We rent inspection equipment to home inspectors, plumbers and pest controllers. Units get hard use and come back dirty and knocked about. We want a four-wheeled, battery-powered inspection crawler with a camera, so that nobody has to crawl under the house.

1. 150 units a year.
2. It passes a 500 × 500 mm access opening and ducts hung 280 mm above the ground. It weighs at most 6 kg. One person lowers it in and pulls it out by hand from behind.
3. It turns round in a passage 700 mm wide, also on dry concrete.
4. It drives at 0.4 m/s on the level and climbs 20° on packed earth.
5. It has 50 mm clear under the belly and drives through puddles 30 mm deep.
6. It sends live full HD video to a tablet outside, 30 m away through a timber floor, with no cable, and carries its own light.
7. The camera looks 80° to each side, 30° down and 45° up. A 10 N push anywhere on it doesn't shift the view. It can carry an optional 100 g range finder.
8. The operator sees the distance to what lies ahead, the distance travelled even when the wheels slip, and the body's tilt.
9. It works 1.5 hours on a charge, driving half of the time. The battery is changed on site without tools. It charges from our 12.6 V, 2 A chargers, which have 5.5 × 2.1 mm plugs.
10. It stands dust, mud splashes and damp at 0 to 40 °C. It need not go under water.
11. Depot staff replace wheels, drive parts and electronics with ordinary hand tools, and see the electronics' indicator lights without opening the body.

The designer's answer:

**What the ground asks of the drive**

I start from a mass of 5.15 kg, my estimate piece by piece, plus the 0.1 kg range finder: 52 N. The 20° slope takes 52 × sin 20° = 18 N, and soft ground perhaps 5 N more. On 165 mm tyres that is 23 / 2 × 0.0825 = 0.95 N m a side.

The 700 mm passage settles the steering. With steered front wheels at 30° and a 276 mm wheelbase, the turning radius is 276 / tan 30° = 478 mm to the centreline, so the outer tyre sweeps a circle of over 1.4 m. Driving the two sides against each other turns the crawler on the spot, within a circle of 610 mm. The price is scrubbing. In a steady turn each tyre slides along its line from the centre, so with 138 mm fore and aft and 176 mm sideways a side needs 0.8 × 26 N × 0.617 × 0.0825 m = 1.06 N m on concrete with a friction of 0.8. This is the governing load.

**Two motors or four**

Four motors would do without belts. But the camera belongs on the nose, and its pan servo fills the space there. Between that servo and the ultrasonic sensor's board 36 mm are left, so a 37 mm gearmotor doesn't fit on the right front axle. So there is one motor a side, at the rear, and a 1:1 toothed belt to the front wheel. The belt also lets all of a side's torque go to whichever wheel has grip. The motors are 61 mm long and lie back to back across the hull, 17.5 mm apart. Each gives 1.25 N m running and 2.2 N m at the current limit, and is rated at 60 rpm.

**Keeping the belt off the ground**

A straight lower run would hang 42 mm above the floor over the whole wheelbase, where stones would catch it. So the lower run passes over a roller ahead of the rear tyre, which also sets the tension. That bends the belt backward, and this decides its section. A coarse half-inch pitch asks for a back idler of 75 mm or more; under the belt's crest, at 110 mm, it would reach down to 35 mm. The 5.08 mm pitch (XL) asks for 25.4 mm, and the roller's tread is 26 mm. At the current limit the pull is 2.2 / 0.0396 = 56 N. Each span is set to 40 N, so the slack one keeps 12 N and the tight one carries 68 N. About 70 N is allowed for this width, a figure to confirm with the belt maker; if it is lower, the belt must be wider. The roller moves from 1 mm below the just-taut position to 4 mm above it.

**Keeping knocks off the gearbox**

A wheel straight on the motor's 6 mm shaft would hang 100 mm out. With the whole weight on it, that is 52 × 100 / 21.2 = 245 MPa before any knock. Instead each wheel has an 8 mm axle of 42CrMo4 in two 608 bearings. The wheel's middle is 45.5 mm outside the outer bearing, so the same load gives 52 × 45.5 / 50 = 47 MPa. Five times that in a drop, with a notch factor of 3 at the keyseat, is 705 MPa; quenched and tempered, the steel yields at 900 MPa. A steel sleeve with a D bore joins motor and axle, and floats.

The aluminium housings bolt to a chassis folded from 1.9 mm 5052 sheet. An open channel twists easily, so a welded 25.4 mm tube joins the front housings and two rods the rear ones. The tube's flanges are faced and bored after welding, which would otherwise leave them out of true.

**Body**

At 150 a year I choose processes with light tooling. Cover and hull are vacuum formed in 2 mm ABS with 3° of draft, then routed. Sheet parts are laser cut and folded. Most small plastic pieces are printed: nylon powder where there are features on both sides, ASA filament where one flat side can lie on the bed. Only the pulleys are moulded, in PC-ABS, because 49 fine teeth have to match a belt. Their moulds part at the flange, so the front pulley's inner flange is a separate ring.

A rubber strip seals the seam, sponge the notches round the axle housings, and lip seals the hubs. Drains sit at both low ends. A polycarbonate window in the roof shows the computer, the radio and the control board's lights.

The battery could go in from above, but the boards would have to come out first. It sits low between the axles, behind a hatch with four thumb screws in the belly. The crawler has to be laid on its side to change it.

**Head**

Pan and tilt are standard servos of 0.6 N m rated and 1.8 N m stall. With the head's 0.13 kg and the range finder both taken at the lens, 95 mm from the tilt axis, gravity asks 0.21 N m. A 10 N push at the camera's top front edge adds 10 × 0.119 = 1.19 N m. The sum of 1.4 N m is inside the stall torque, but for moments only. An acetal ring on sponge under the pan bracket seals the pan axis and catches it when a knock tips it.

**Power, sensors and leads**

Computer, radio, camera, light, fan and sensors take 10.3 W, about 1.1 A after losses. With both motors at their 2.1 A limit all the time, 8 Ah / 5.3 A = 1.5 h; driving half of the time leaves a reserve for the servos and for ageing. Encoders count wheel turns. Because skidding wheels slip, an optical flow sensor in the corner box watches the ground. Two ultrasonic cans look ahead, and an inertial chip gives the tilt.

Only the battery's and the motors' leads cross from chassis to cover. Their folds are long enough to lay the cover on its roof behind the chassis. P-clips keep a pull on these leads off the plugs.

**Assembly and service**

Motors, axle cartridges, tie rods and tube go into the chassis first, then cradle, rails, pulleys, belts and wheels. The cover is built up with boards, sensors and head, plugged in and lowered. Its notches open downward, so it comes off after four screws with the wheels on. The hull, battery and hatch close the belly. A wheel is held by six screws. The light bar is held by two from the front, as a glued one would have to be cut loose; their holes are blind and keep the camera's box shut. For a belt, that side's wheels and its roller come off.

**Check against the brief**

- Size: met for the 500 mm opening. 441 long, 449 wide, 242 mm high, against my nominal 432 × 457 × 241. As the camera tilts up, its front edge rises to 251 mm, still under the ducts at 280 mm.
- Mass: met by estimate at 5.15 of 6 kg, though 13% over the 4.54 kg I set myself. To be weighed.
- Pulling out by hand: to be tested, as the pull goes through the cover's 2 mm rear wall. The finger slot is 20 mm deep, tight for thick gloves. The wall may need a plate behind it, and the slot more depth.
- Turning: met, 610 mm. On concrete with a friction of 1.0 it takes 1.32 N m, a little over the running rating, so long spins there heat the motors, and the controller needs a time limit for them, still to be worked out.
- Slope: met, 0.95 of 1.25 N m.
- Speed: met at 12 V, 0.52 m/s at 60 rpm against 0.4. To be tested on a low battery: below about 9.3 V it is missed, and the gearing must be faster if the pack sinks that far in use.
- Clearance: met, 57 mm under the belly's screw heads. Beside the tyres the pulley flanges are only 40 mm up. Puddles: met, as 30 mm of water stays under these flanges and the hull's drains, 59 mm up.
- View: met. Pan is 90° each way and tilt 52° up. It is 40° down, but 35° when panned more than 45° to the right, where the light bar would come too near the tyre; the controller holds that limit.
- Push on the camera: not met. The torque is enough for moments, but play in the servos lets the view move a little. Pan and tilt each need a brake without play, past the servo's gears, that holds the 1.4 N m, and the pan axis a bearing that keeps it from tipping; their room and weight have to be worked out, and the push then tested. There is no breakaway, so a hard knock goes through the tilt servo's gears. It needs a slipping clutch, to be worked out with the brake.
- Range finder: met for torque, not yet for mounting. It can use the two free holes in the yoke's left leg; its bracket and lead have to be worked out for the range finder that you choose.
- Video and radio range: full HD met with 1920 × 1080, 30 m through a floor to be tested. The 1.5 W light is fitted, its reach to be tested.
- Distances and tilt: sensors fitted, accuracy to be tested.
- Running time: met by calculation. Battery change and charging: met, by thumb screws and a 5.5 × 2.1 mm socket.
- Dust, splashes, damp, running at 0 °C and heat in the closed body at 40 °C: to be tested.
- Indicator lights: met. The computer and the radio are seen, partly at a slant. The control board hangs face down, which would hide lights among its parts, so its three lights sit on its back, which faces up, in the gap ahead of the computer, left of its USB plugs and under the window.
- Depot work: met for drive parts, boards and the light bar, for wheels only as long as their screws' threads last, and not for the ultrasonic sensor. It is glued in and has to be cut loose. It must be held by screws instead, on a gasket that the splash test has to cover. Their room has to be worked out: the nose's curve leaves 1.2 to 4.5 mm between the sensor's board and the wall, and behind the board's right end the axle tube's flange is only 0.9 mm away. The wheel screws cut their threads in plastic and will wear with many changes, so the pulleys need metal inserts there, in wider bosses. The open belts can still pick up grit, and need guards if the dust test shows wear.

The model that follows doesn't yet have the camera's brakes with the pan bearing and the tilt clutch, the screwed-on ultrasonic sensor, the range finder's bracket and lead or the inserts for the wheel screws. Your brief asks for what each of them brings, so all four hold up the release.

design.py (build123d, millimetres) builds the pieces and their assembly, and ends with product, the parts list, where each made piece names the folder of its shop programs. Its other words: bodies: what moves as one, the first standing still; joins: how the copies of a body hold; joints: a tree, each at 0 in the pose drawn; couples: gears, screws, belts and cables; rolls: how it runs on the floor; cables: drawn only; order: each copy with the way it comes from, and how far; show: about six seconds of the product at work; along: threaded on before the wire is fixed; yearly: how many are made in a year; spec: the ratings, loads, sizes and flows of such a product; drives: what moves each axis; tools: tool points with their payload. Part 1 of 4:

FILE: design.py
"""Four-wheel crawl space inspection crawler: skid steering by two belts, with a pan and tilt camera head."""

import functools
import math

from build123d import *


# ---- Layout: x forward, y left, z up. Sizes named _Y are distances from the centre plane.
TYRE_D, TYRE_W, TYRE_Y = 165, 97, 176
WHEELBASE = 276
AXLE_X, AXLE_Z = WHEELBASE / 2, TYRE_D / 2
M3_CLEAR, M4_CLEAR, M6_CLEAR = 3.4, 4.5, 6.6
CLINCH_HOLE, CLINCH_H = 4.2, 1.5  # self-clinching nuts M3
PILOT = {2.2: 1.9, 2.9: 2.4}  # holes for tapping screws in plastic
LEAD_IN, BREAK, MOULD_DRAFT, ROOT_FILLET = 0.5, 0.3, 0.5, 1

# ---- Shell and hull, vacuum formed
WALL, DRAFT, WALL_SCATTER = 2, 3, 0.2  # a formed wall may come out this much thicker
RIM_Z, HALF_W, TAIL_X = 80, 98, -178
DECK_Z, NOSE_X, NOSE_R = 116, 137, 25
FOOT_X, BROW = 44, (28, 162)  # foot and top of the leaning front wall
RIDGE_Z, RIDGE_X, ROOF_TILT = 182, -72, 2  # the flat of the roof, at the window's middle
ROOF_ROWS = [(-184, 8, 168), (RIDGE_X, 48, 166), (38, 8, 159)]  # x, half width of the flat, height at the rim's width
FRONT_FACET, REAR_FACET, REAR_BROW_Z = 42, 22, 177
EDGE_R, CREASE_R, ROOF_R = 6, 12, 50
WINDOW_L, WINDOW_W, WINDOW_BOW, WINDOW_TIP_R, WINDOW_LAP, PANE_T = 150, 69, 3.5, 4, 4, 1.5
GROMMET_AT, GROMMET_HOLE, BUNDLE_D = (-41, 146), 16, 7
SONAR_AT, SONAR_PITCH, SONAR_HOLE = (-51, 92), 26, 16.27  # HC-SR04 transducer pair, in holes of 41/64 inch
SWITCH_AT, SWITCH_CUT, CUT_R = (-23, 136), (29, 13), 1.6
JACK_AT, JACK_HOLE = (8, 136), 8.2  # DC socket 5.5 x 2.1, M8
AERIAL_AT, AERIAL_HOLE = (-83, 140), 6.5  # SMA bulkhead socket, 1/4-36
SKIRT_SCREW_Z = 128  # above the belts, where a straight driver reaches them
CARRIER_SCREWS, LEAD_CLAMP_AT = [(17, 152), (-128, 159)], (-113, 122)
PAN_HOLE, NOTCH_D, IDLER_NOTCH = 36.5, 30, 14
BELLY_Z, CHIN_R, SEAM = 59, 26.5, 1.2
CHIN_FLAT, CHIN_FLAT_DOWN, CHIN_FLAT_HALF = 4, 48, 58  # between the bearing flanges the chin is flattened so deep, facing so far down
WAIST_Z, WAIST_HALF, WAIST_EDGE_Z, WAIST_X, WAIST_RAMP, WAIST_R = 66, 62, 74, (-103, 84), 30, 4
DRAIN_D, DRAIN_X, DRAIN_Y = 4, (-162, 104), 45  # in both low ends of the hull

# ---- Body seals
STRIP_WEB, STRIP_T, STRIP_UP = 1.6, 1.2, 3.5  # L-section in the seam, which squeezes its web
SPONGE_T, SPONGE_SQUEEZE, HOUSING_SEAL_D = 6, 1.8, 32
IDLER_SEAL, IDLER_SEAL_DROP, SEAL_BLOCK_TOP, SEAL_LEDGE = (24, 28), 1.5, 9, (20, 4)
GASKET_T, GASKET_GAP = 3, 2  # the hatch stops so far off the hull
PAN_SEAL_D, PAN_SEAL_T, PAN_SEAL_SQUEEZE = 30, 5, 1.3
LENS_CORD, LENS_GROOVE, LENS_COLLAR = 1.5, (16.4, 1.8), (20, 3.2)  # O-ring 14 x 1.5

# ---- Tyre and rim
LUGS, LUG_H, SIPE_Y, SIPE_W, CARCASS_T = 19, 4, 11, 1, 2.5
CROWN_W, CROWN_SLOPE, SHOULDER_R, SHOULDER_ARC, LUG_ARC, BEAD_W = 23.4, 3, 28, 67, 43, 6
LUG = [(17, 0.2), (10, 5), (0, 21.5), (7, 23.5), (7, 25), (-2, 27.5), (-2, 35), (7, 36.5), (7, 37.5), (-2, 40.5),
       (-2.5, 49), (-6.5, 49), (-7.5, 28), (-10, 28), (4, 0.2)]  # forward, outward
RIM_BORE, RIM_WALL, RIM_LIP_D, RIM_W, RIM_LIP_T = 86, 2, 95, 66, 2
FOAM = [(90, 0), (92, 10), (132, 11), (135, 29), (143, 29), (148, 22), (149, 0)]  # diameter, outward
WEB_Y, WEB_T, WEB_BORE, RIM_SCREWS, RIM_SCREW_R = 162, 3, 48, 6, 30.5

# ---- Belt drive: ISO 5296 section XL, belt 330XL050, pulleys to ISO 5294
PITCH, BELT_TEETH, BELT_W, BELT_Y = 5.08, 165, 12.7, 104  # a fine section, as a coarse one doesn't bear the backward bend at the idler
BELT_T, TOOTH_H, TOOTH_TIP, FLANK, PITCH_LINE = 2.3, 1.27, 1.37, 25, 0.254
PULLEY_TEETH, GROOVE_H, GROOVE_FLOOR = 49, 1.65, 1.32
COGS, COG_H, COG_GAP, COG_FLANK = 20, 2.7, 4.2, 20  # the rear drum's coarse teeth, outboard of the belt's lane
PITCH_R = PULLEY_TEETH * PITCH / math.tau
DRUM_R, DRUM_WALL, SMOOTH_WALL, DRUM_Y = PITCH_R - PITCH_LINE, 1.3, 3, 101
FLANGE_R, REAR_FLANGE_R, FLANGE_T, LANE_W = 42.5, 40.5, 2, 14.7
BOSS_D, BOSS_END_Y, WASHER_Y, END_WALL = 25, 169, 161, 3  # the boss is slimmed to an even wall
RIB_T, RIB_TOE, RIB_ANGLES, RIM_BOSS_D, RIM_BOSS_H = 2.1, 2.5, (36, 90, 144, 216, 270, 324), 5.4, 6  # each rib stands between two cogs
DISC_BORE = 42
IDLER_X, ROLLER_D, ROLLER_Y, IDLER_END_Y = -44, 12, 100, 150
TREAD_D, TREAD_L, TREAD_EDGE = 26, 19, 1  # the roller is thicker under the belt, as section XL asks for a back idler of an inch or more
IDLER_DOWN, IDLER_UP, IDLER_SLOT_IN = 1, 4, 8  # its travel from where the belt is just taut, and how far its slot reaches into the deck
CAP_T, CAP_RECESS = 3, (8.2, 2)  # the rod's bright end, in which the screw's head is sunk
IDLER_BEARING, IDLER_RACE = (6, 10, 3), 7.4  # sealed bearing MR106
IDLER_JOURNAL_D, ROLLER_SEAT_D = IDLER_BEARING[0] - 0.01, IDLER_BEARING[1] - 0.01  # the inner rings slide on g6, the outer ones are pressed into N7
ROLLER_BORE, ROLLER_MOUTH, ROLLER_GAP, ROLLER_FLOAT = 9, 3, 0.5, 0.2
GUARD_D, CAP_PILOT = 9.6, (6.1, 1.5)  # pin and cap reach into the roller's mouths, and keep grit from the bearings' seals
IDLER_FLATS, IDLER_FLAT_AT, IDLER_FLAT_L, IDLER_TAP, CAP_TAP = 10, 2, 8, 10, 9
IDLER_PLATE, NUT_PLATE, PLATE_T = (44, 13), (7.4, 17), 4.76

# ---- Wheel bearing cartridge, the same at all four wheels
HOUSING_D, HOUSING_END_Y, HOUSING_FLANGE_D, HOUSING_FLANGE_T, HOUSING_BOLT_R = 26, 141, 41, 5, 17
PILOT_D, PILOT_DEPTH, SPIGOT_L, SPIGOT_HOLE, CHAMBER_D = 24, 2.4, 4, 24.1, 19  # the spigot passes the cheek and centres the plate behind it
SPIGOT_D = PILOT_D - 0.03
AXLE_D, BEARING_D, BEARING_W, BEARING_RACE = 8, 22, 7, 12.5  # bearing 608
BEARING_Y, SEAT_D, JOURNAL_D = (106, 127), BEARING_D + 0.01, AXLE_D + 0.005  # the outer rings slide in H7, the inner ones are pressed on k5
CLIP_GROOVE_D, CLIP_GROOVE_W, CLIP_T, END_PLAY = 23, 1.1, 1, 0.1  # DIN 472, 22 x 1
SEAL_W, SLEEVE_D = 5, 12  # shaft seal 12 x 22 x 5
AXLE_START_Y, AXLE_END_Y, STUB_L, LAND_D, COLLAR_D, AXLE_TAP = 91.5, 160.5, 9.5, AXLE_D - 0.02, 11, 10
KEY_W, KEY_L, KEY_Y, KEYSEAT, KEYWAY = 2, 10, 143, 1.2, 1  # parallel key DIN 6885 A, 2 x 2
HUB_SLEEVE_L, HUB_D, HUB_FLANGE_D, HUB_FLANGE_T, HUB_SCREWS, HUB_SCREW_R = 8, 15, 41, 5, 6, 17
WASHER_D, WASHER_T = 20, 1.5
COUPLING_D, COUPLING_Y, COUPLING_L, COUPLING_PLAY, COUPLING_MOUTH = 12, 79.2, 21.5, 0.05, 7

# ---- Gearmotor, 37 mm: six M3 on a 31 circle, 6 mm D shaft 7 off centre
GEARBOX_D, GEARBOX_L, CAN_D, CAN_L, ENCODER_L = 37, 26.5, 33, 22.5, 12
MOTOR_OFFSET, MOTOR_BOLT_R, MOTOR_BOSS_D, MOTOR_BOSS_L = 7, 15.5, 12, 6
MOTOR_SHAFT_D, MOTOR_SHAFT_L, MOTOR_FLAT, MOTOR_FLAT_L = 6, 21, 2.5, 12
MOTOR_PLATE_T, MOTOR_PLATE_EDGE, MOTOR_SCREW_ANGLES, COUNTERSINK_D = 6.35, 5, (30, 90, 270, 330), 6.8
MOTOR_LEAD_D = 5  # six cores of AWG 22

# ---- Chassis and side rails
SHEET, BEND_R = 1.9, 2
CHASSIS_Y, CHASSIS_Z, CHASSIS_X = 78, 109, (-164, 147)
CHASSIS_TOP = CHASSIS_Z + SHEET
CHEEK_R, CHEEK_WAIST_Z, CHEEK_WAIST_X, CHEEK_RAMP = 20.5, 74, (-100, 81), 8
TIE_D, TIE_TAP = 6.35, 10
TUBE_D, TUBE_WALL, TUBE_SOCKET, TUBE_LEDGE_D, TUBE_FLANGE_EDGE = 25.4, 2.1, 3, 22, 3.5  # the front axle tube
PLATE_FOOT_X, PLATE_FOOT_TAP = -5, 7  # motor plates and tube flanges reach down to the hull, which is screwed to them
CHASSIS_WINDOWS = [(-130, 48, 64), (-10, 84, 40)]  # x, length, width
FORK_X, FORK_Y, TONGUE_X, TONGUE_Y = 28, 55, 57, 39  # the deck is open in front, so that the pan servo and the leads lift out with the shell
RAIL_X, RAIL_PITCH, RAIL_EAR, RAIL_WAIST_Z, RAIL_FOOT_Y, RAIL_SCREW_Y, RAIL_SCREW_X = -21, 86, 12, 120, 58, 65, 36
RAIL_L, RAIL_TOP, RAIL_CLAMP_Y = RAIL_PITCH + RAIL_EAR, SKIRT_SCREW_Z + RAIL_EAR / 2, 83

# ---- Battery bay
BATTERY, BATTERY_X, BATTERY_Z, BATTERY_PLAY = (96, 70, 35), -8, 68, 0.6
WELL_L, WELL_STOP = 22, (3, 9)  # behind the pack: room for its lead and plug, and for the fingers that pull them
CRADLE_X = BATTERY_X - WELL_L / 2
CRADLE_WALL, POST_D, POST_X, POST_Y, STOP_W, BAY_R = 2.4, 10, 69, 28, 8, 4
FINGER_D, FINGER_ROOM = 24, 20
HATCH_LAP, HATCH_EAR, PAD, PAD_X = 5, 9, (12, 60, 6), 36
HATCH_SCREWS, HATCH_BOSS_D, HATCH_BOSS_HOLE = (84, 89), 9, 9.5
XT60, XT60_X, XT60_L, XT60_FLANGE, XT60_SCREW_Y = (8.2, 15.6), -68, 12, (12, 36, 2.5), 14  # XT60 panel plug
XT60_SHROUD, XT60_DEPTH, XT60_KEY, XT60_GRIP = 0.9, 8, 2, 8
CONTACT_D, CONTACT_PITCH, CONTACT_REACH, CONTACT_CUP = 3.5, 7.2, 6, 4
FEED_WIRE_D, FEED_D, CUP_SLEEVE_L, CUP_SLEEVE_T = 2.3, 5, 8, 0.5  # two cores of AWG 16 in a braided sleeve
HOLDER, HOLDER_AT, HOLDER_TAB, HOLDER_SCREW_X, HOLDER_LEAD_H = (11, 22, 13), (-61, 42), (9, 2), 10.5, 7  # the main fuse's holder
FUSE, FUSE_PROUD = (10.9, 3.8, 16.3), 6  # mini blade fuse, ISO 8820-3

# ---- Boards
BOARD, BOARD_R, BOARD_X, BOARD_HOLES, BOARD_BOSS = (120, 96, 1.6), 3, -66, (110, 86), (8, 4)  # it hangs face down under the carrier
PH, XH, VH, NV = 2, 2.5, 3.96, 5  # pitches of the JST PH, XH, VH and NV series
SOCKETS = {  # pins, pitch, middle on the board, turn; plugs that would do harm if swapped differ
    "battery": (2, VH, 53, -12, 90), "switch": (2, NV, 30, -41, 0), "charge": (2, XH, 43, -42, 0),
    "left motor": (6, XH, -54, -20, 270), "right motor": (6, XH, -54, 20, 270),
    "pan": (3, XH, 54, 4, 90), "tilt": (3, XH, 54, 17, 90), "light": (2, PH, 54, 29, 90),
    "sonar": (4, XH, 22, 42, 180), "ground": (4, PH, 39, 42, 180), "computer": (5, XH, 4, 42, 180)}
CONNECTORS = {"Power": (2, VH), "Switch": (2, NV), "Two-way": (2, XH), "Servo": (3, XH), "Four-way": (4, XH), "Five-way": (5, XH), "Motor": (6, XH), "Light": (2, PH), "Sensor": (4, PH)}
SERIES, SERIES_AMPS = {PH: "PH", XH: "XH", VH: "VH", NV: "NV"}, {PH: 2, XH: 3, VH: 10, NV: 10}
SOCKET_W, SOCKET_H, PLUG_H = {PH: 4.5, XH: 5.75, VH: 8.5, NV: 8.5}, {PH: 6, XH: 7, VH: 10.9, NV: 10.9}, {PH: 8, XH: 9.8, VH: 16.5, NV: 16.5}
SOCKET_FLOOR, PLUG_GRIP, POWER_PIN_HOLE = 2, 0.05, 1.7
CARRIER_Z, CARRIER_T, BEAM_W, BEAM_H, BEAM_EAR, CARRIER_BOSS_H = 147, 2.4, 9, 6, 5, 10
BOARD_Z = CARRIER_Z - BOARD_BOSS[1]
BOARD_LIGHT, BOARD_LIGHTS = (1.6, 3.2, 1.1), [(-52, 13), (-47, 13), (-42, 13)]  # on the board's back, where the window shows them
COMPUTER, COMPUTER_AT, COMPUTER_HOLES, COMPUTER_INSET = (85, 56, 1.6), (-102, 0), (58, 49), 3.5  # Raspberry Pi 4 B
HEADER, HEADER_AT, HEADER_TAILS = (51, 5, 8.5), (-10, 24.5), 2
HEADER_ROWS, HEADER_PITCH, COMPUTER_PINS, FAN_PINS = 20, 2.54, (4, 6, 8, 9, 10), (2, 14)  # its 40-way header, and the pins that the two leads take
SINK, SINK_AT, FAN = (15, 15, 7), (-13, 4), (30, 30, 7)
USB, USB_GRIP, USB_X, USB_Y, USB_Z = (9, 12, 4.5), 18, -57.5, (-19, -1), CARRIER_Z + CARRIER_BOSS_H + 13  # USB type A
RADIO, RADIO_AT, RADIO_HOLES = (46, 32, 1.6), (-23, -30), (40, 26)

# ---- P-clips and ties
CLAMP_W, CLAMP_T, CLAMP_REACH, TIE_STRAP = 8, 1, 8.5, (2.5, 0.9)
CLAMP_D, SMALL_CLAMP_D = 5, 3.2  # the small one squeezes the camera's lead by 0.3, the other the head's bundle by 0.5
FEED_CLAMP_Y, FEED_FOLD_Z, BOX_CLAMP_BOSS = 35, 140, (8, 9)

# ---- Standard servo, 40 x 20, lug holes at 48 x 10, 25-tooth spline; heights are measured down from the horn's face
SERVO_L, SERVO_W, SERVO_H, SERVO_AXIS = 40, 20, 46, 10
SERVO_TOP, SERVO_BOSS, LUG_TOP, LUG_T, LUG_L, LUG_HOLES = 8, 5.5, 14.5, 3, 54.4, (48, 10)
SPLINE_D, SPLINE_TEETH, HORN_D, HORN_T, HORN_WEB, HORN_SCREW_R, HORN_CENTRE_HOLE = 5.9, 25, 20, 2.5, 2, 7, 6.5

# ---- Head
PAN_AT, PAN_Z = (108, -35), 118.5
THRUST_D, THRUST_BORE, THRUST_T, THRUST_TRAVEL = 33, 22, 2.1, 0.6  # the ring floats on sponge under the pan bracket, so far above its stop
CUP_D, CUP_RIM, CUP_HOLE, CUP_PLAY = 36, 1.2, 21, 0.6  # the mount's cup for it; its rim stays so far under the bracket
MOUNT_X, MOUNT_W, MOUNT_T, MOUNT_LAND, MOUNT_RIBS_W = (-72, 18.5), 56, 2, 8, 30  # along the pan servo
SERVO_PLAY, SERVO_HEADROOM = 0.3, 0.5
TILT_X, TILT_Z, TILT_HORN_Y = 111.5, 132.5, 1
BRACKET_L, BRACKET_BACK_Y, BRACKET_TOP, BRACKET_GAP, BRACKET_FRONT_Y = 58, -52.8, 143, 40.8, -22
BRACKET_HOLES = [(-20, 0), (-20, 6.5), (-27, 0)]  # spare ones, from the pivot
YOKE_W, YOKE_RIGHT_Y, YOKE_TOP, YOKE_HOLE_Z, YOKE_PIVOT = 25, -57, 187, (151, 169), 6
BUSH_D, BUSH_FLANGE_D, BUSH_FLANGE_T, BUSH_END_PLAY = 5.95, 10.5, 2, 0.2
BOX, BOX_X, BOX_Y, BOX_WALL, BOX_R, FACE_T = (64, 56, 55), 93, -37, 2.4, 2.5, 3
LEG_W, LEG_FOOT_Z, BOX_SCREW_X, BOX_CABLE, BOX_CABLE_HOLE, CAMERA_LEAD_D = 30, 144, 150, (-20, 203), 10, 3.5
LENS_D, LENS_HOLE, LENS_Z, CAMERA, CAMERA_HOLES, CAMERA_SETBACK = 14, 15, 216, 38, 34, 21  # 38 mm board camera, M12 lens
LIGHT, LIGHT_Z, LED_PITCH, LED, LED_RESISTOR = (7, 68, 15), 195, 18, (5, 5, 0.8), (1.6, 3.2, 0.5)
LIGHT_HOLES, LIGHT_BOSS = 46, (4.6, 5.5)  # the bosses stand behind the camera's face

# ---- Corner box and tail plate
CORNER_X, CORNER_Y, CORNER_W, CORNER_T, CORNER_H, CORNER_WALL, LID_T = (102, 162, 195), 67.5, 57, 4.5, 24.5, 2, 2
CORNER_SCREW_X, CORNER_SCREW_PITCH, LID_SCREW_INSET = 117, 33, 3.5
CORNER_LEAD_Y, CORNER_LEAD_D, CORNER_LEAD_RISE = 52, 10, 32  # the sensor's small plug passes
SENSOR, SENSOR_HOLES, SENSOR_LENS_D, SENSOR_LIFT = (22, 30, 1.6), 24, 8, 4
TAIL_FOOT, TAIL_Z, TAIL_TIP_X, TAIL_END_X, TAIL_HALF, TAIL_T, TAIL_RISE = (6, 32, 10), 160, -208, -217, 81, 8, 11
TAIL_SLOT, TAIL_PAD, TAIL_SCREW_Y = (20, 116), (132, 3), (-82, -66, 66, 82)


# ================================================================ Helpers
def tan(degrees):
    return math.tan(math.radians(degrees))


def polar(radius, degrees):
    return radius * math.cos(math.radians(degrees)), radius * math.sin(math.radians(degrees))


def grid(length, width, x=0, y=0):
    return [(x + i * length / 2, y + j * width / 2) for i in (-1, 1) for j in (-1, 1)]


def corners(shape, *points):
    """The vertices of a sketch that lie nearest to the given points."""
    return [shape.vertices().sort_by_distance((*p, 0))[0] for p in points]


def sharp_edges(part, above, least=15):
    """Convex edges, the height of whose middle passes the test `above`, at which two faces meet at more than so many degrees."""
    found = []
    for edge in part.edges():
        faces = [face for face in part.faces() if any(edge.is_same(e) for e in face.edges())]
        if len(faces) == 2 and above(edge.center().Z):
            a, b = (face.normal_at(edge @ 0.5) for face in faces)
            if a.get_angle(b) > least and not part.is_inside(edge @ 0.5 + (a - b).normalized() * 0.2):
                found.append(edge)
    return found


def section(*points):
    """The half section of a round piece from (diameter, z) or (diameter, z, corner radius), to be revolved about z."""
    with BuildSketch(Plane.XZ) as half:
        Polygon(*[(d / 2, z) for d, z, *_ in points], align=None)
        for d, z, radius in (point for point in points if len(point) == 3):
            fillet(corners(half, (d / 2, z)), radius)
    return half.sketch


def tube_section(bore, outside, start, end, edge=0.0):
    points = [(bore, start), (outside - 2 * edge, start), (outside, start + edge), (outside, end - edge), (outside - 2 * edge, end), (bore, end)]
    return section(*dict.fromkeys(points))


UP, DOWN = (Align.CENTER, Align.CENTER, Align.MIN), (Align.CENTER, Align.CENTER, Align.MAX)
CUT = Mode.SUBTRACT


def facing(point, way, x_dir=None):
    """A place whose z axis points the given way."""
    return Plane(point, x_dir=x_dir, z_dir=way).location


# ================================================================ Places on the shell
def side_y(z):
    """Outside of the shell's drafted side wall at height z."""
    return HALF_W - (z - RIM_Z) * tan(DRAFT)


def rear_x(z):
    return TAIL_X + (z - RIM_Z) * tan(DRAFT)


def ridge_z(x):
    return RIDGE_Z - (x - RIDGE_X) * tan(ROOF_TILT)


def on_side(side, x, z):
    return facing((x, side * side_y(z), z), (0, side, tan(DRAFT)), (1, 0, 0))


def on_rear(y, z):
    return facing((rear_x(z), y, z), (-1, 0, tan(DRAFT)), (0, 1, 0))


NOSE_Z = DECK_Z - NOSE_R
NOSE_TIP = NOSE_X + NOSE_R / math.cos(math.radians(DRAFT)) + (NOSE_Z - RIM_Z) * tan(DRAFT)
FRONT_LEAN = (FOOT_X - BROW[0]) / (BROW[1] - DECK_Z)
ROOF = Plane((RIDGE_X, 0, RIDGE_Z), x_dir=(1, 0, -tan(ROOF_TILT)), z_dir=(tan(ROOF_TILT), 0, 1))
GROMMET_PLACE = facing((FOOT_X - (GROMMET_AT[1] - DECK_Z) * FRONT_LEAN, *GROMMET_AT), (1, 0, FRONT_LEAN), (0, 1, 0))
LEAD_OUT, LEAD_UP = polar(1, CORNER_LEAD_RISE)
CORNER_LEAD_PLACE = facing((NOSE_X + NOSE_R * LEAD_OUT, CORNER_LEAD_Y, NOSE_Z + NOSE_R * LEAD_UP), (LEAD_OUT, 0, LEAD_UP))
SKIRT_PLACES = [on_side(side, RAIL_X + k * RAIL_PITCH / 2, SKIRT_SCREW_Z) for side in (1, -1) for k in (-1, 1)]
CARRIER_PLACES = [on_side(side, x, z) for side in (1, -1) for x, z in CARRIER_SCREWS]
TAIL_PLACES = [on_rear(y, TAIL_Z) for y in TAIL_SCREW_Y]
LEAD_CLAMP_PLACES = [on_side(1, *LEAD_CLAMP_AT) * Rot(Z=180), on_side(-1, *LEAD_CLAMP_AT)]
CORNER_SCREWS = [(CORNER_SCREW_X, CORNER_Y + k * CORNER_SCREW_PITCH / 2) for k in (-1, 1)]
SONAR_PLACES = [facing((NOSE_X + NOSE_R, SONAR_AT[0] + k * SONAR_PITCH / 2, SONAR_AT[1]), (1, 0, 0)) for k in (-1, 1)]
SHELL_HOLES = [  # drilled in a jig: place, diameter
    *[(place, M3_CLEAR) for place in SKIRT_PLACES + TAIL_PLACES + LEAD_CLAMP_PLACES], *[(place, M4_CLEAR) for place in CARRIER_PLACES],
    *[(Pos(x, y, DECK_Z), M3_CLEAR) for x, y in CORNER_SCREWS], *[(place, SONAR_HOLE) for place in SONAR_PLACES],
    (on_side(-1, *JACK_AT), JACK_HOLE), (on_rear(*AERIAL_AT), AERIAL_HOLE), (GROMMET_PLACE, GROMMET_HOLE),
    (CORNER_LEAD_PLACE, CORNER_LEAD_D)]
POSTS = grid(2 * POST_X, 2 * POST_Y, CRADLE_X)
HATCH_POSTS = grid(*HATCH_SCREWS, CRADLE_X)
BAY = (BATTERY[0] + 2 * BATTERY_PLAY + WELL_L, BATTERY[1] + 2 * BATTERY_PLAY)
FINGERS = [(BATTERY_X - CRADLE_X, k * (BATTERY[1] / 2 + FINGER_ROOM - FINGER_D / 2)) for k in (1, -1)]  # room to grip the battery by its sides
DRAINS = [(x, k * DRAIN_Y) for x in DRAIN_X for k in (1, -1)]
PLATE_FEET = grid(WHEELBASE, 2 * (CHASSIS_Y - SHEET) - MOTOR_PLATE_T, PLATE_FOOT_X)


# ================================================================ The belt's path
BELT_BACK = BELT_T - TOOTH_H - PITCH_LINE


def belt_path(idler_z):
    """The pitch line, anticlockwise from the top of the rear pulley: (centre, radius, heading in, heading out) at each wheel.
    The idler lies outside the loop, so its radius is negative."""
    wheels = [((-AXLE_X, AXLE_Z), PITCH_R), ((IDLER_X, idler_z), -(TREAD_D / 2 + BELT_BACK)), ((AXLE_X, AXLE_Z), PITCH_R)]
    headings = [-180]
    for (a, ra), (b, rb) in zip(wheels, wheels[1:]):
        headings.append(math.degrees(math.atan2(b[1] - a[1], b[0] - a[0]) - math.asin((rb - ra) / math.dist(a, b))))
    return [(*wheel, *pair) for wheel, pair in zip(wheels, zip(headings, headings[1:] + [180]))]


def belt_point(wheel, heading, outward=0.0):
    (x, z), radius = wheel[:2]
    dx, dz = polar(radius + outward, heading - 90)
    return x + dx, z + dz


def belt_runs(path):
    """Lengths round each wheel and on to the next."""
    return [(w[1] * math.radians(w[3] - w[2]), math.dist(belt_point(w, w[3]), belt_point(n, n[2]))) for w, n in zip(path, path[1:] + path[:1])]


def idler_height():
    """Where the idler takes up the whole belt."""
    low, high = AXLE_Z, CHASSIS_Z
    while high - low > 1e-4:
        middle = (low + high) / 2
        low, high = (middle, high) if sum(map(sum, belt_runs(belt_path(middle)))) < BELT_TEETH * PITCH else (low, middle)
    return round(low, 2)


def belt_teeth():
    """Point on the pitch line and heading of each tooth; the first lies on top of the rear pulley."""
    teeth, runs = [], belt_runs(BELT_PATH)
    for k in range(BELT_TEETH):
        s = k * PITCH
        for wheel, (arc, line) in zip(BELT_PATH, runs):
            if s <= arc + line:
                heading = wheel[2] + math.degrees(min(s, arc) / wheel[1])
                (x, z), (dx, dz) = belt_point(wheel, heading), polar(max(s - arc, 0), heading)
                teeth.append(((x + dx, z + dz), heading))
                break
            s -= arc + line
    return teeth


IDLER_Z = idler_height()
BELT_PATH = belt_path(IDLER_Z)
FRONT_CLOCK = max(belt_teeth(), key=lambda tooth: tooth[0][0])[1] - 90


# ================================================================ Shell, hull and what is fixed to them
@functools.cache
def shell_form(inset, foot=RIM_Z):
    """The shell's outside (inset 0) or the form that it is drawn over (inset WALL), down to the height foot."""
    low, high = RIM_Z - 30, RIDGE_Z + 12
    nose, rear_brow = (NOSE_TIP - (DECK_Z - RIM_Z) * tan(DRAFT), DECK_Z), (rear_x(REAR_BROW_Z), REAR_BROW_Z)
    with BuildSketch() as profile:
        Polygon((rear_x(low), low), (NOSE_TIP + (RIM_Z - low) * tan(DRAFT), low), nose, (FOOT_X, DECK_Z), BROW,
                (BROW[0] - (high - BROW[1]) / tan(FRONT_FACET), high), (rear_brow[0] + (high - REAR_BROW_Z) / tan(REAR_FACET), high), rear_brow, align=None)
        fillet(corners(profile, nose), NOSE_R)
        fillet(corners(profile, (FOOT_X, DECK_Z), BROW), CREASE_R)
        if inset:
            offset(amount=-inset, kind=Kind.INTERSECTION)
    with BuildPart() as above_roof:
        for x, flat, shoulder in ROOF_ROWS:
            top, reach = ridge_z(x) - inset, HALF_W + 10
            eaves = top + (shoulder - ridge_z(x)) * (reach - flat) / (HALF_W - flat)
            with BuildSketch(Plane.YZ.offset(x)) as row:
                Polygon((-reach, eaves), (-flat, top), (flat, top), (reach, eaves), (reach, high + 10), (-reach, high + 10), align=None)
                fillet(corners(row, (-flat, top), (flat, top)), ROOF_R - inset)
        loft()
    with BuildPart() as form:
        with BuildSketch(Plane.XZ):
            add(profile.sketch)
        extrude(amount=HALF_W + 5, both=True)
        add(above_roof.part, mode=CUT)
        with BuildSketch(Plane.YZ):
            Polygon(*[(s * (side_y(z) - inset), z) for s, z in ((-1, foot), (1, foot), (1, high), (-1, high))], align=None)
        extrude(amount=WHEELBASE, both=True, mode=Mode.INTERSECT)
        fillet(sharp_edges(form.part, lambda z: z > foot + 0.5), EDGE_R - inset)
    return form.part


def window_outline(lap=0.0):
    """The leaf: four bowed sides with rounded tips."""
    tips = [Vector(WINDOW_L / 2, 0), Vector(0, WINDOW_W / 2), Vector(-WINDOW_L / 2, 0), Vector(0, -WINDOW_W / 2)]
    with BuildSketch() as leaf:
        with BuildLine():
            for a, b in zip(tips, tips[1:] + tips[:1]):
                SagittaArc(a, b, -WINDOW_BOW)
        make_face()
        if lap:
            offset(amount=lap, kind=Kind.INTERSECTION)
        fillet(leaf.vertices(), WINDOW_TIP_R + lap)
    return leaf.sketch


def skirt_openings():
    """In (x, z): the notches for the bearing housings and for the idler, open downward, so that the shell lifts off."""
    with BuildSketch() as openings:
        with Locations(*[(k * AXLE_X, AXLE_Z - NOTCH_D / 2) for k in (-1, 1)]):
            SlotCenterToCenter(NOTCH_D, NOTCH_D, rotation=90)
        with Locations((IDLER_X, (IDLER_Z + IDLER_UP + RIM_Z - IDLER_NOTCH / 2) / 2)):
            SlotCenterToCenter(IDLER_Z + IDLER_UP - RIM_Z + IDLER_NOTCH / 2, IDLER_NOTCH, rotation=90)
    return openings.sketch


def switch_opening():
    with BuildSketch() as opening:
        with Locations(SWITCH_AT):
            RectangleRounded(*SWITCH_CUT, CUT_R)
    return opening.sketch


def make_shell():
    with BuildPart() as shell:
        add(shell_form(0))
        add(shell_form(WALL, RIM_Z - 1), mode=CUT)
        with BuildSketch(Plane.XY.offset(RIDGE_Z)):
            with Locations((RIDGE_X, 0)):
                add(window_outline())
        extrude(amount=5 * WALL, both=True, mode=CUT)
        with BuildSketch(Plane.XZ):
            add(skirt_openings())
        extrude(amount=HALF_W + 1, both=True, mode=CUT)
        with BuildSketch(Plane.XZ):
            add(switch_opening())
        extrude(amount=HALF_W + 1, mode=CUT)
        for place, diameter in [*SHELL_HOLES, (Pos(*PAN_AT, DECK_Z), PAN_HOLE)]:
            with Locations(place):
                Cylinder(diameter / 2, 5 * WALL, mode=CUT)
    return shell.part


@functools.cache
def hull_form(inset, top):
    """The hull's outside (inset 0) or its form (inset WALL), up to the height top."""
    high, floor = BELLY_Z + CHIN_R, BELLY_Z + inset
    chin_x = NOSE_TIP - math.sqrt(CHIN_R ** 2 - (high - RIM_Z) ** 2)
    with BuildPart() as scoop:
        with BuildSketch(Plane.XZ):
            back, rise = inset * tan(45 - WAIST_RAMP / 2), high - BELLY_Z
            ends = [(WAIST_X[0] - back, 1), (WAIST_X[1] + back, -1)]
            Polygon(*[(x + way * h * tan(WAIST_RAMP), floor + h) for (x, way), h in zip(ends + ends[::-1], (-1, -1, rise, rise))], align=None)
        extrude(amount=HALF_W + 5, both=True)
        with BuildSketch(Plane.YZ) as keel:
            reach = HALF_W + 10
            edge_z = WAIST_Z + (WAIST_EDGE_Z - WAIST_Z) * (reach - WAIST_HALF) / (HALF_W - WAIST_HALF)
            Polygon((-reach, edge_z), (-WAIST_HALF, WAIST_Z), (WAIST_HALF, WAIST_Z), (reach, edge_z), (reach, high + 10), (-reach, high + 10), align=None)
            fillet(corners(keel, (-WAIST_HALF, WAIST_Z), (WAIST_HALF, WAIST_Z)), CREASE_R)
            if inset:
                offset(amount=-inset, kind=Kind.INTERSECTION)
        extrude(amount=WHEELBASE, both=True, mode=CUT)
    with BuildPart() as chin_flat:
        with BuildSketch(Plane((chin_x, 0, high), x_dir=(0, 1, 0), z_dir=(tan(CHIN_FLAT_DOWN), 0, 1))) as dent:
            deep, mouth = CHIN_R - CHIN_FLAT, CHIN_FLAT_HALF + 2 * CHIN_FLAT / tan(WAIST_RAMP)
            Polygon((CHIN_FLAT_HALF, -deep), (-CHIN_FLAT_HALF, -deep), (-mouth, -CHIN_R - CHIN_FLAT), (mouth, -CHIN_R - CHIN_FLAT), align=None)
            fillet(dent.vertices().group_by(Axis.Y)[-1], CREASE_R)
            if inset:
                offset(amount=inset, kind=Kind.INTERSECTION)
        extrude(amount=CHIN_R, both=True)
    with BuildPart() as form:
        with BuildSketch(Plane.XZ):
            with BuildLine():
                chin = CenterArc((chin_x, high), CHIN_R - inset, -90, 90)
                Polyline(chin @ 1, (rear_x(2 * RIM_Z - high) + inset, high), (rear_x(2 * RIM_Z - floor) + inset, floor), chin @ 0)
            make_face()
        extrude(amount=HALF_W + 5, both=True)
        with BuildSketch(Plane.YZ):
            Polygon(*[(s * (side_y(2 * RIM_Z - z) - inset), z) for s, z in ((-1, floor - 1), (1, floor - 1), (1, high + 1), (-1, high + 1))], align=None)
        extrude(amount=WHEELBASE, both=True, mode=Mode.INTERSECT)
        fillet(sharp_edges(form.part, lambda z: z < high - 0.5), EDGE_R - inset)
        add([scoop.part, chin_flat.part], mode=CUT)
        fillet(sharp_edges(form.part, lambda z: z < RIM_Z), WAIST_R - inset)
        split(bisect_by=Plane.XY.offset(top), keep=Keep.BOTTOM)
    return form.part


def make_hull():
    with BuildPart() as hull:
        add(hull_form(0, RIM_Z - SEAM))
        add(hull_form(WALL, RIM_Z + 1), mode=CUT)
        with BuildSketch(Plane.XY.offset(WAIST_Z)):  # the battery's way out
            with Locations((CRADLE_X, 0)):
                RectangleRounded(*BAY, BAY_R)
                with Locations(*FINGERS):
                    Circle(FINGER_D / 2)
            with Locations(*POSTS):
                Circle(M3_CLEAR / 2)
            with Locations(*HATCH_POSTS):
                Circle(HATCH_BOSS_HOLE / 2)
        extrude(amount=2 * WALL, both=True, mode=CUT)
        for points, diameter in ((DRAINS, DRAIN_D), (PLATE_FEET, M3_CLEAR)):
            with Locations(*[(x, y, BELLY_Z) for x, y in points]):
                Cylinder(diameter / 2, 4 * WALL, mode=CUT)
        with BuildSketch(Plane.XZ):
            with Locations((AXLE_X, AXLE_Z), (-AXLE_X, AXLE_Z)):
                Circle(NOTCH_D / 2)
        extrude(amount=HALF_W + 1, both=True, mode=CUT)
    return hull.part


@functools.cache
def seam_strips():
    """The rear, side and front lengths of the strip, as they lie on the hull's rim. Its lip laps the shell from inside."""
    seat, back, top = RIM_Z - SEAM, WALL + STRIP_T, SEAM + STRIP_UP
    outline = [(0, 0), (back, 0), (back, top), (WALL + LEAD_IN, top), (WALL, top - 2 * LEAD_IN), (WALL, STRIP_WEB), (0, STRIP_WEB)]  # inward, upward
    with BuildPart() as strip:
        with BuildSketch(Plane.XY.offset(seat), mode=Mode.PRIVATE) as rim:
            with Locations(((NOSE_TIP + TAIL_X) / 2, 0)):
                RectangleRounded(NOSE_TIP - TAIL_X, 2 * HALF_W, EDGE_R)
        with BuildSketch(Plane.YZ):
            Polygon(*[(inward - HALF_W, seat + up) for inward, up in outline], align=None)
        sweep(path=rim.sketch.wire())
        with BuildSketch(Plane.XZ):
            with Locations((AXLE_X, AXLE_Z), (-AXLE_X, AXLE_Z)):
                Circle(HOUSING_SEAL_D / 2)
        extrude(amount=HALF_W + 1, both=True, mode=CUT)
    lengths = strip.solids().sort_by(Axis.X)
    return lengths[0], lengths.sort_by(Axis.Y)[-1], lengths[-1]


def make_housing_seal():
    """It seals a bearing housing in its notch."""
    with BuildPart() as ring:
        Cylinder(HOUSING_SEAL_D / 2, SPONGE_T, align=UP)
        Hole(HOUSING_D / 2)
    return ring.part


def idler_seal_outline(bore):
    with BuildSketch() as outline:
        with Locations((0, -IDLER_SEAL_DROP)):
            RectangleRounded(*IDLER_SEAL, 2)
        Circle(bore / 2, mode=CUT)
    return outline.sketch


def make_idler_seal():
    """Squeezed between its block and the shell, it shuts the idler's notch."""
    with BuildPart() as seal:
        extrude(idler_seal_outline(ROLLER_D), SPONGE_T)
    return seal.part


def seal_seat():
    """The block's outer face, which leans as the shell's wall does."""
    return Pos(Z=side_y(IDLER_Z) - WALL + SPONGE_SQUEEZE - SPONGE_T - IDLER_FOOT_Y) * Rot(X=-DRAFT)


def make_seal_block():
    """It stands on the idler plate, round the pin, and carries the seal. Its top stays under the side rail,
    and a ledge under the seal laps the seam strip's lip however high the idler is set."""
    with BuildPart() as block:
        extrude(idler_seal_outline(ROLLER_D + LEAD_IN), IDLER_STEP)
        split(bisect_by=Plane(seal_seat()), keep=Keep.BOTTOM)
        split(bisect_by=Plane.ZX.offset(SEAL_BLOCK_TOP), keep=Keep.BOTTOM)
        with BuildSketch():
            with Locations((0, -IDLER_SEAL_DROP - IDLER_SEAL[1] / 2)):
                Rectangle(*SEAL_LEDGE, align=(Align.CENTER, Align.MAX))
        extrude(amount=HALF_W - WALL - STRIP_T - IDLER_FOOT_Y)
        chamfer(block.edges().group_by(Axis.Z)[-1].sort_by(Axis.Y)[0], 2 * LEAD_IN)
    return block.part


def make_window():
    with BuildPart() as pane:
        extrude(window_outline(WINDOW_LAP), PANE_T)
    return pane.part


def make_tail_plate():
    """A spoiler on two feet, with room for fingers between it and the shell. Its origin lies on the shell's rear wall, z pointing back along the wall's normal and x across."""
    foot_t, foot_l, foot_h = TAIL_FOOT
    (gap, slot_l), (pad_l, pad_h) = TAIL_SLOT, TAIL_PAD
    tip, reach = rear_x(TAIL_Z) - TAIL_TIP_X, rear_x(TAIL_Z) - TAIL_END_X
    blade = Plane((0, 0, 0), x_dir=(1, 0, 0), z_dir=(0, -1, -tan(TAIL_RISE - DRAFT)))
    with BuildPart() as pad:
        with BuildSketch(blade.offset(-TAIL_T / 2)):
            with Locations((0, (gap + reach) / 2)):
                RectangleRounded(pad_l, reach - gap, 9)
        extrude(amount=TAIL_T + pad_h)
        fillet(pad.edges().filter_by(Axis(blade.origin, blade.z_dir), reverse=True), pad_h - 0.5)
    with BuildPart() as tail:
        with BuildSketch(blade) as plan:
            with Locations((0, (tip + 1) / 2)):
                Rectangle(2 * TAIL_HALF, tip - 1)
            fillet(plan.vertices().group_by(Axis.Y)[-1], TAIL_T / 2 + 1)
        extrude(amount=TAIL_T / 2 - 0.2, both=True)
        fillet([e for e in tail.edges().filter_by(Axis(blade.origin, blade.z_dir), reverse=True) if e.center().Z > foot_t], TAIL_T / 2 - 1)
        with BuildSketch(blade):
            RectangleRounded(slot_l, 2 * (gap + 1), 8)
        extrude(amount=TAIL_T, both=True, mode=CUT)
        add(pad.part)
        with BuildSketch():
            with GridLocations(slot_l + foot_l - 1, 0, 2, 1):
                RectangleRounded(foot_l, foot_h, 3)
        extrude(amount=foot_t)
        with Locations(*[(y, 0) for y in TAIL_SCREW_Y]):  # for heat-set inserts M3
            Cylinder(2, 5, align=UP, mode=CUT)
    return tail.part


CORNER_FLOOR = CORNER_T - CORNER_H + CORNER_WALL
CORNER_MIDDLE = (CORNER_X[1] + CORNER_X[2]) / 2 - NOSE_X
LID_L = CORNER_X[2] - CORNER_X[1]
LID_SCREWS = [(CORNER_MIDDLE + k * (LID_L / 2 - LID_SCREW_INSET), -k * (CORNER_W / 2 - LID_SCREW_INSET)) for k in (1, -1)]
SENSOR_SCREWS = [(CORNER_MIDDLE, k * SENSOR_HOLES / 2) for k in (1, -1)]
CORNER_PLACE = Pos(NOSE_X, CORNER_Y, DECK_Z)

def make_corner_box():
    """It saddles the nose, and holds the ground sensor out ahead of the hull. Its origin lies on the deck, where the nose begins."""
    back, step, front = (x - NOSE_X for x in CORNER_X)
    with BuildPart() as box:
        with BuildSketch(Plane.XY.offset(CORNER_T)) as plan:
            with Locations(((back + front) / 2, 0)):
                Rectangle(front - back, CORNER_W)
            fillet(plan.vertices().group_by(Axis.X)[-1], 3)
        extrude(amount=-CORNER_H)
        with BuildSketch(Plane.XZ):
            with Locations((0, -NOSE_R)):
                Circle(NOSE_R + 0.2)
            Polygon((back, 0), (back, -CORNER_H), (0, -CORNER_H), (0, 0), align=None)
            Polygon((step, CORNER_T - LID_T), (front, CORNER_T - LID_T), (front, CORNER_T), (step, CORNER_T), align=None)
        extrude(amount=CORNER_W, both=True, mode=CUT)
        with BuildSketch(Plane.XY.offset(CORNER_FLOOR)):
            with Locations((CORNER_MIDDLE, 0)):
                RectangleRounded(LID_L - 2 * CORNER_WALL, CORNER_W - 2 * CORNER_WALL, 1)
            with Locations(*LID_SCREWS):
                RectangleRounded(2 * LID_SCREW_INSET, 2 * LID_SCREW_INSET, 2, mode=CUT)
        extrude(amount=CORNER_H, mode=CUT)
        with Locations(*[(x, y, CORNER_FLOOR) for x, y in SENSOR_SCREWS]):
            Cylinder(3, SENSOR_LIFT, align=UP)
        with Locations(*[(x, y, CORNER_FLOOR + SENSOR_LIFT) for x, y in SENSOR_SCREWS]):
            Hole(PILOT[2.2] / 2, SENSOR_LIFT + CORNER_WALL)
        with Locations((CORNER_MIDDLE, 0, CORNER_FLOOR)):
            Hole(SENSOR_LENS_D / 2 + 0.2, CORNER_WALL)
        with Locations(*[(x, y, CORNER_T - LID_T) for x, y in LID_SCREWS]):
            Hole(PILOT[2.2] / 2, 7)
        with Locations(*[(x - NOSE_X, y - CORNER_Y, CORNER_T) for x, y in CORNER_SCREWS]):
            CounterSinkHole(M3_CLEAR / 2, COUNTERSINK_D / 2, CORNER_T, 90)
        with Locations(CORNER_PLACE.inverse() * CORNER_LEAD_PLACE):
            Cylinder(CORNER_LEAD_D / 2, 22, mode=CUT)
    return box.part


def make_corner_lid():
    with BuildPart() as lid:
        with BuildSketch() as plan:
            with Locations((CORNER_MIDDLE + 0.1, 0)):
                Rectangle(LID_L - 0.2, CORNER_W)
            fillet(plan.vertices().group_by(Axis.X)[-1], 3)
        extrude(amount=LID_T)
        with Locations(*[(x, y, LID_T) for x, y in LID_SCREWS]):
            CounterSinkHole(1.2, 2.15, LID_T, 90)
    return lid.part


CARRIER_TOP = CARRIER_Z + CARRIER_BOSS_H
COMPUTER_SCREWS = grid(*COMPUTER_HOLES, COMPUTER_AT[0] - (COMPUTER[0] - COMPUTER_HOLES[0]) / 2 + COMPUTER_INSET, COMPUTER_AT[1])
RADIO_SCREWS = grid(*RADIO_HOLES, *RADIO_AT)
BOARD_SCREWS = grid(*BOARD_HOLES, BOARD_X)
BEAM_CLAMPS = [(CARRIER_SCREWS[0][0], y) for y in (FEED_CLAMP_Y, GROMMET_AT[0] - CLAMP_REACH)]  # for the battery's feed and the head's bundle


def make_carrier():
    """Two beams between the shell's side walls, and a ladder with the computer and the radio on top and the control board underneath."""
    (front_x, _), (rear_beam_x, _) = CARRIER_SCREWS
    with BuildPart() as carrier:
        for x, screw_z in CARRIER_SCREWS:
            ear = screw_z - CARRIER_Z + BEAM_EAR - 0.5
            wall = lambda h: side_y(CARRIER_Z + h) - WALL
            half = [(wall(0), 0), (wall(ear - 1.5), ear - 1.5), (wall(ear) - 1.5, ear), (wall(ear) - 12, ear), (wall(0) - 30, BEAM_H)]
            with BuildSketch(Plane.YZ.offset(x)):
                Polygon(*half, *[(-y, h) for y, h in half[::-1]], align=None)
            extrude(amount=BEAM_W / 2, both=True)
        with BuildSketch():
            for y in sorted({y for _, y in COMPUTER_SCREWS + RADIO_SCREWS + BOARD_SCREWS}):
                start = min([rear_beam_x] + [sx for sx, sy in COMPUTER_SCREWS if sy == y])
                with Locations(((start + front_x) / 2, y)):
                    SlotCenterToCenter(front_x - start, BEAM_W - 1)
        extrude(amount=2 * CARRIER_T)
        with Locations(*COMPUTER_SCREWS, *RADIO_SCREWS):
            Cylinder(3, CARRIER_BOSS_H, align=UP)
            Cylinder(PILOT[2.2] / 2, CARRIER_BOSS_H, align=UP, mode=CUT)
        with Locations(*[(x, y, -BOARD_BOSS[1]) for x, y in BOARD_SCREWS]):  # for heat-set inserts M3
            Cylinder(BOARD_BOSS[0] / 2 - 0.1, BOARD_BOSS[1], align=UP)
            Cylinder(2, 6, align=UP, mode=CUT)
        with Locations(*BEAM_CLAMPS):  # for heat-set inserts M3
            Cylinder(2, BEAM_H, align=UP, mode=CUT)
        with Locations(*[Pos(0, 0, -CARRIER_Z) * place * Pos(0, 0, -WALL) for place in CARRIER_PLACES]):  # for heat-set inserts M4
            Cylinder(2.5, 16, mode=CUT)
    return carrier.part


# ================================================================ Chassis
CHASSIS_IN_Y = CHASSIS_Y - SHEET
BEND_Z = CHASSIS_Z - BEND_R
FORE_BOLTS, AFT_BOLTS = ([polar(HOUSING_BOLT_R, angle) for angle in pair] for pair in ((45, -45), (135, -135)))  # at the rear axle the aft ones go into the tie rods
HOUSING_BOLTS = FORE_BOLTS + AFT_BOLTS
SERVO_MIDDLE = SERVO_AXIS - SERVO_L / 2
SERVO_HOLES = grid(*LUG_HOLES, SERVO_MIDDLE)
RAIL_SCREWS = grid(2 * RAIL_SCREW_X, 2 * RAIL_SCREW_Y, RAIL_X)
XT60_SCREWS = [(XT60_X, k * XT60_SCREW_Y) for k in (-1, 1)]
HOLDER_SCREW = (HOLDER_AT[0] + HOLDER_SCREW_X, HOLDER_AT[1])
DECK_NUTS = [*RAIL_SCREWS, *XT60_SCREWS, HOLDER_SCREW]


def chassis_deck():
    """The flat between the bends, in (x, y)."""
    edge, (rear, front) = CHASSIS_IN_Y - BEND_R, CHASSIS_X
    fork = [(front, FORK_Y), (FORK_X, FORK_Y), (FORK_X, TONGUE_Y), (TONGUE_X, TONGUE_Y)]
    fork += [(x, -y) for x, y in fork[::-1]]
    with BuildSketch() as deck:
        Polygon((rear, edge), (rear, -edge), (front, -edge), *fork[::-1], (front, edge), align=None)
        fillet(corners(deck, *fork), 7)
        for x, length, width in CHASSIS_WINDOWS:
            with Locations((x, 0)):
                RectangleRounded(length, width, 10, mode=CUT)
        with Locations((XT60_X, 0)):
            RectangleRounded(XT60[0] + 0.8, XT60[1] + 0.8, 1, mode=CUT)
        with Locations(*POSTS):
            Circle(M3_CLEAR / 2, mode=CUT)
        with Locations(*DECK_NUTS):
            Circle(CLINCH_HOLE / 2, mode=CUT)
    return deck.sketch


def chassis_cheek():
    """A side of the channel below its bend, in (x, z)."""
    (rear, front), (waist_rear, waist_front), low = CHASSIS_X, CHEEK_WAIST_X, AXLE_Z - CHEEK_R
    knees = [(rear, low), (waist_rear - CHEEK_RAMP, low), (waist_rear, CHEEK_WAIST_Z), (waist_front, CHEEK_WAIST_Z), (waist_front + CHEEK_RAMP, low)]
    with BuildSketch() as cheek:
        Polygon((rear, BEND_Z), *knees, (AXLE_X, low), Vector(AXLE_X, AXLE_Z) + polar(CHEEK_R, 30), (front, BEND_Z), align=None)
        fillet(corners(cheek, *knees), 6)
        with Locations((AXLE_X, AXLE_Z)):
            Circle(CHEEK_R)
        for k in (1, -1):
            with Locations((k * AXLE_X, AXLE_Z)):
                Circle(SPIGOT_HOLE / 2, mode=CUT)
                with Locations(*HOUSING_BOLTS):
                    Circle(M3_CLEAR / 2, mode=CUT)
        with Locations((IDLER_X, BEND_Z)):
            SlotCenterToCenter(2 * (BEND_Z - IDLER_Z + IDLER_DOWN), M6_CLEAR, rotation=90, mode=CUT)
    return cheek.sketch


def idler_slot_ends():
    """In (x, y): the idlers' slots run on through the bends and end in the deck, so that bending leaves them true."""
    with BuildSketch() as ends:
        with Locations((IDLER_X, CHASSIS_Y), (IDLER_X, -CHASSIS_Y)):
            SlotOverall(2 * IDLER_SLOT_IN, M6_CLEAR, rotation=90)
    return ends.sketch


def bend_section(y, z, start, angle=90):
    """A bend in the sheet about (y, z), anticlockwise from the direction start."""
    with BuildSketch() as bend:
        with BuildLine():
            inner, outer = (CenterArc((y, z), radius, start, angle) for radius in (BEND_R, BEND_R + SHEET))
            Line(inner @ 0, outer @ 0)
            Line(inner @ 1, outer @ 1)
        make_face()
    return bend.sketch


def make_chassis():
    with BuildPart() as chassis:
        with BuildSketch(Plane.XY.offset(CHASSIS_Z)):
            add(chassis_deck())
        extrude(amount=SHEET)
        with BuildSketch(Plane.XZ.offset(CHASSIS_IN_Y), Plane.XZ.offset(-CHASSIS_Y)):
            add(chassis_cheek())
        extrude(amount=SHEET)
        with BuildSketch(Plane.YZ.offset(CHASSIS_X[0])):
            add(bend_section(CHASSIS_IN_Y - BEND_R, BEND_Z, 0))
            add(bend_section(BEND_R - CHASSIS_IN_Y, BEND_Z, 90))
        extrude(amount=CHASSIS_X[1] - CHASSIS_X[0])
        with BuildSketch(Plane.XY.offset(BEND_Z)):
            add(idler_slot_ends())
        extrude(amount=BEND_R + SHEET, mode=CUT)
    return chassis.part


RAIL_BEND_Y = side_y(CHASSIS_TOP) - WALL - (BEND_R + SHEET) * tan(45 + DRAFT / 2)
RAIL_BEND_Z = BEND_R + SHEET
RAIL_LEG = Plane((0, RAIL_BEND_Y + polar(RAIL_BEND_Z, DRAFT)[0], RAIL_BEND_Z + polar(RAIL_BEND_Z, DRAFT)[1]), x_dir=(1, 0, 0), z_dir=(0, -1, -tan(DRAFT)))


def rail_foot():
    with BuildSketch() as foot:
        with Locations((0, (RAIL_FOOT_Y + RAIL_BEND_Y) / 2)):
            Rectangle(RAIL_L, RAIL_BEND_Y - RAIL_FOOT_Y)
        fillet(foot.vertices().group_by(Axis.Y)[0], 3)
        with Locations((RAIL_SCREW_X, RAIL_SCREW_Y), (-RAIL_SCREW_X, RAIL_SCREW_Y)):
            Circle(M3_CLEAR / 2, mode=CUT)
        with Locations((0, RAIL_CLAMP_Y)):  # the left rail carries the P-clip of the battery's feed
            Circle(CLINCH_HOLE / 2, mode=CUT)
    return foot.sketch


def rail_leg():
    """In (x, distance from the bend)."""
    along = lambda z: (z - CHASSIS_TOP - RAIL_LEG.origin.Z) / math.cos(math.radians(DRAFT))
    with BuildSketch() as leg:
        Rectangle(RAIL_L, along(RAIL_TOP), align=(Align.CENTER, Align.MIN))
        with Locations((0, along(RAIL_TOP))):  # between its ears it stays under the switch and the charging socket
            RectangleRounded(RAIL_PITCH - RAIL_EAR, 2 * (along(RAIL_TOP) - along(RAIL_WAIST_Z)), 4, mode=CUT)
        fillet(leg.vertices().group_by(Axis.Y)[-1], 3)
        with Locations(*[(k * RAIL_PITCH / 2, along(SKIRT_SCREW_Z - WALL * tan(DRAFT))) for k in (-1, 1)]):
            Circle(CLINCH_HOLE / 2, mode=CUT)
    return leg.sketch


def make_side_rail():
    with BuildPart() as rail:
        extrude(rail_foot(), SHEET)
        with BuildSketch(Plane.YZ):
            add(bend_section(RAIL_BEND_Y, RAIL_BEND_Z, -90, 90 + DRAFT))
        extrude(amount=RAIL_L / 2, both=True)
        with BuildSketch(RAIL_LEG):
            add(rail_leg())
        extrude(amount=SHEET)
    return rail.part


def tapped(diameter, pitch, depth):
    """Half section of a blind tapped hole from z = 0 downward: the thread, the core drilled on beyond it, and the drill's point."""
    core, bottom = diameter - pitch, depth + 2 * pitch
    return section((0, 0), (diameter, 0), (diameter, -depth), (core, -depth), (core, -bottom), (0, -bottom - core / 2 / tan(59)))


def tapped_room(diameter, pitch, depth):
    with BuildPart() as room:
        revolve(tapped(diameter, pitch, depth))
    return room.part


def make_tie_rod():
    """Two at the rear axle carry the wheels' bending moment from one cartridge to the other."""
    with BuildPart() as rod:
        revolve(tube_section(0, TIE_D, 0, REAR_TIE_L, 0.3))
        for end in (Pos(Z=REAR_TIE_L), Rot(X=180)):
            revolve(end * tapped(3, 0.5, TIE_TAP), mode=CUT)
    return rod.part


CRADLE_Z = WAIST_Z + WALL
CRADLE_H = CHASSIS_Z - CRADLE_Z


HATCH_Z = WAIST_Z - GASKET_GAP - SHEET


def make_cradle():
    """Its wall runs all round the bay and the fingers' pockets. Four bosses reach through the hull; the hatch is screwed down on them, which sets its gasket's squeeze."""
    posts, hatch_posts = ([(x - CRADLE_X, y) for x, y in group] for group in (POSTS, HATCH_POSTS))
    pack_end, ledge_z, boss_h = WELL_L - BAY[0] / 2, BATTERY_Z + BATTERY[2] - CRADLE_Z, WALL + GASKET_GAP
    with BuildPart() as cradle:
        with BuildSketch():
            RectangleRounded(BAY[0] + 2 * CRADLE_WALL, BAY[1] + 2 * CRADLE_WALL, BAY_R + CRADLE_WALL)
            with GridLocations(0, 2 * POST_Y, 1, 2):
                SlotCenterToCenter(2 * POST_X, POST_D)
            with GridLocations(HATCH_SCREWS[0], 0, 2, 1):
                SlotCenterToCenter(HATCH_SCREWS[1], POST_D, rotation=90)
            with Locations(*FINGERS):
                Circle(FINGER_D / 2 + CRADLE_WALL)
        extrude(amount=CRADLE_H)
        with BuildSketch() as bay:
            RectangleRounded(*BAY, BAY_R)
            with Locations(*FINGERS):
                Circle(FINGER_D / 2)
            fillet(corners(bay, *grid(FINGER_D, BAY[1], FINGERS[0][0])), 2 * ROOT_FILLET)
            with Locations(*[(pack_end - WELL_STOP[0] / 2, k * BAY[1] / 2) for k in (1, -1)]):  # two ribs keep the pack out of the well
                RectangleRounded(WELL_STOP[0], 2 * WELL_STOP[1], 1, mode=CUT)
        extrude(amount=ledge_z, mode=CUT)
        with BuildSketch(Plane.XY.offset(ledge_z)):  # the battery stops against a ledge at each end
            with Locations((WELL_L / 2, 0)):
                RectangleRounded(BAY[0] - WELL_L - 2 * STOP_W, BAY[1], BAY_R)
            with Locations(((WELL_L - BAY[0]) / 2, 0)):
                RectangleRounded(WELL_L - 2, BAY[1] - 2 * WELL_STOP[1] - 2, BAY_R)
        extrude(amount=CRADLE_H, mode=CUT)
        chamfer(cradle.faces().sort_by(Axis.Z)[0].inner_wires()[0].edges(), LEAD_IN)
        with Locations(*hatch_posts):
            Cylinder(HATCH_BOSS_D / 2, boss_h, align=DOWN)
        chamfer(cradle.edges().group_by(Axis.Z)[0], LEAD_IN)
        with Locations(*posts, *[(x, y, CRADLE_H) for x, y in posts]):  # for heat-set inserts M3
            Cylinder(2, 16, mode=CUT)
        with Locations(*[(x, y, -boss_h) for x, y in hatch_posts]):  # for heat-set inserts M4
            Cylinder(2.5, POST_D, align=UP, mode=CUT)
    return cradle.part


def hatch_outline(screw_hole=M4_CLEAR):
    """Its four screws stand along the long sides, beside the battery's pads."""
    width = BAY[1] + 2 * HATCH_LAP
    with BuildSketch() as outline:
        RectangleRounded(BAY[0] + 2 * HATCH_LAP, width, BAY_R + HATCH_LAP)
        with GridLocations(HATCH_SCREWS[0], 0, 2, 1):
            SlotCenterToCenter(HATCH_SCREWS[1], 2 * HATCH_EAR, rotation=90)
        with Locations(*FINGERS):
            Circle(FINGER_D / 2 + HATCH_LAP)
        ears = [point for k in (1, -1) for point in grid(2 * HATCH_EAR, width, k * HATCH_SCREWS[0] / 2)]
        fillet(corners(outline, *ears, *grid(FINGER_D + 2 * HATCH_LAP, width, FINGERS[0][0])), 2)
        with GridLocations(*HATCH_SCREWS, 2, 2):
            Circle(screw_hole / 2, mode=CUT)
    return outline.sketch


def make_hatch():
    with BuildPart() as hatch:
        extrude(hatch_outline(), SHEET)
    return hatch.part


def make_hatch_gasket():
    """Glued to the hatch, it runs round the hull's opening and round each boss."""
    with BuildPart() as gasket:
        with BuildSketch():
            add(hatch_outline(HATCH_BOSS_HOLE))
            RectangleRounded(*BAY, BAY_R, mode=CUT)
            with Locations(*FINGERS):
                Circle(FINGER_D / 2, mode=CUT)
        extrude(amount=GASKET_T)
    return gasket.part


def make_battery_pad():
    with BuildPart() as pad:
        with BuildSketch():
            RectangleRounded(*PAD[:2], 3)
        extrude(amount=PAD[2])
    return pad.part


MOUNT_Z = DECK_Z - WALL
MOUNT_H = MOUNT_Z - (PAN_Z - LUG_TOP)
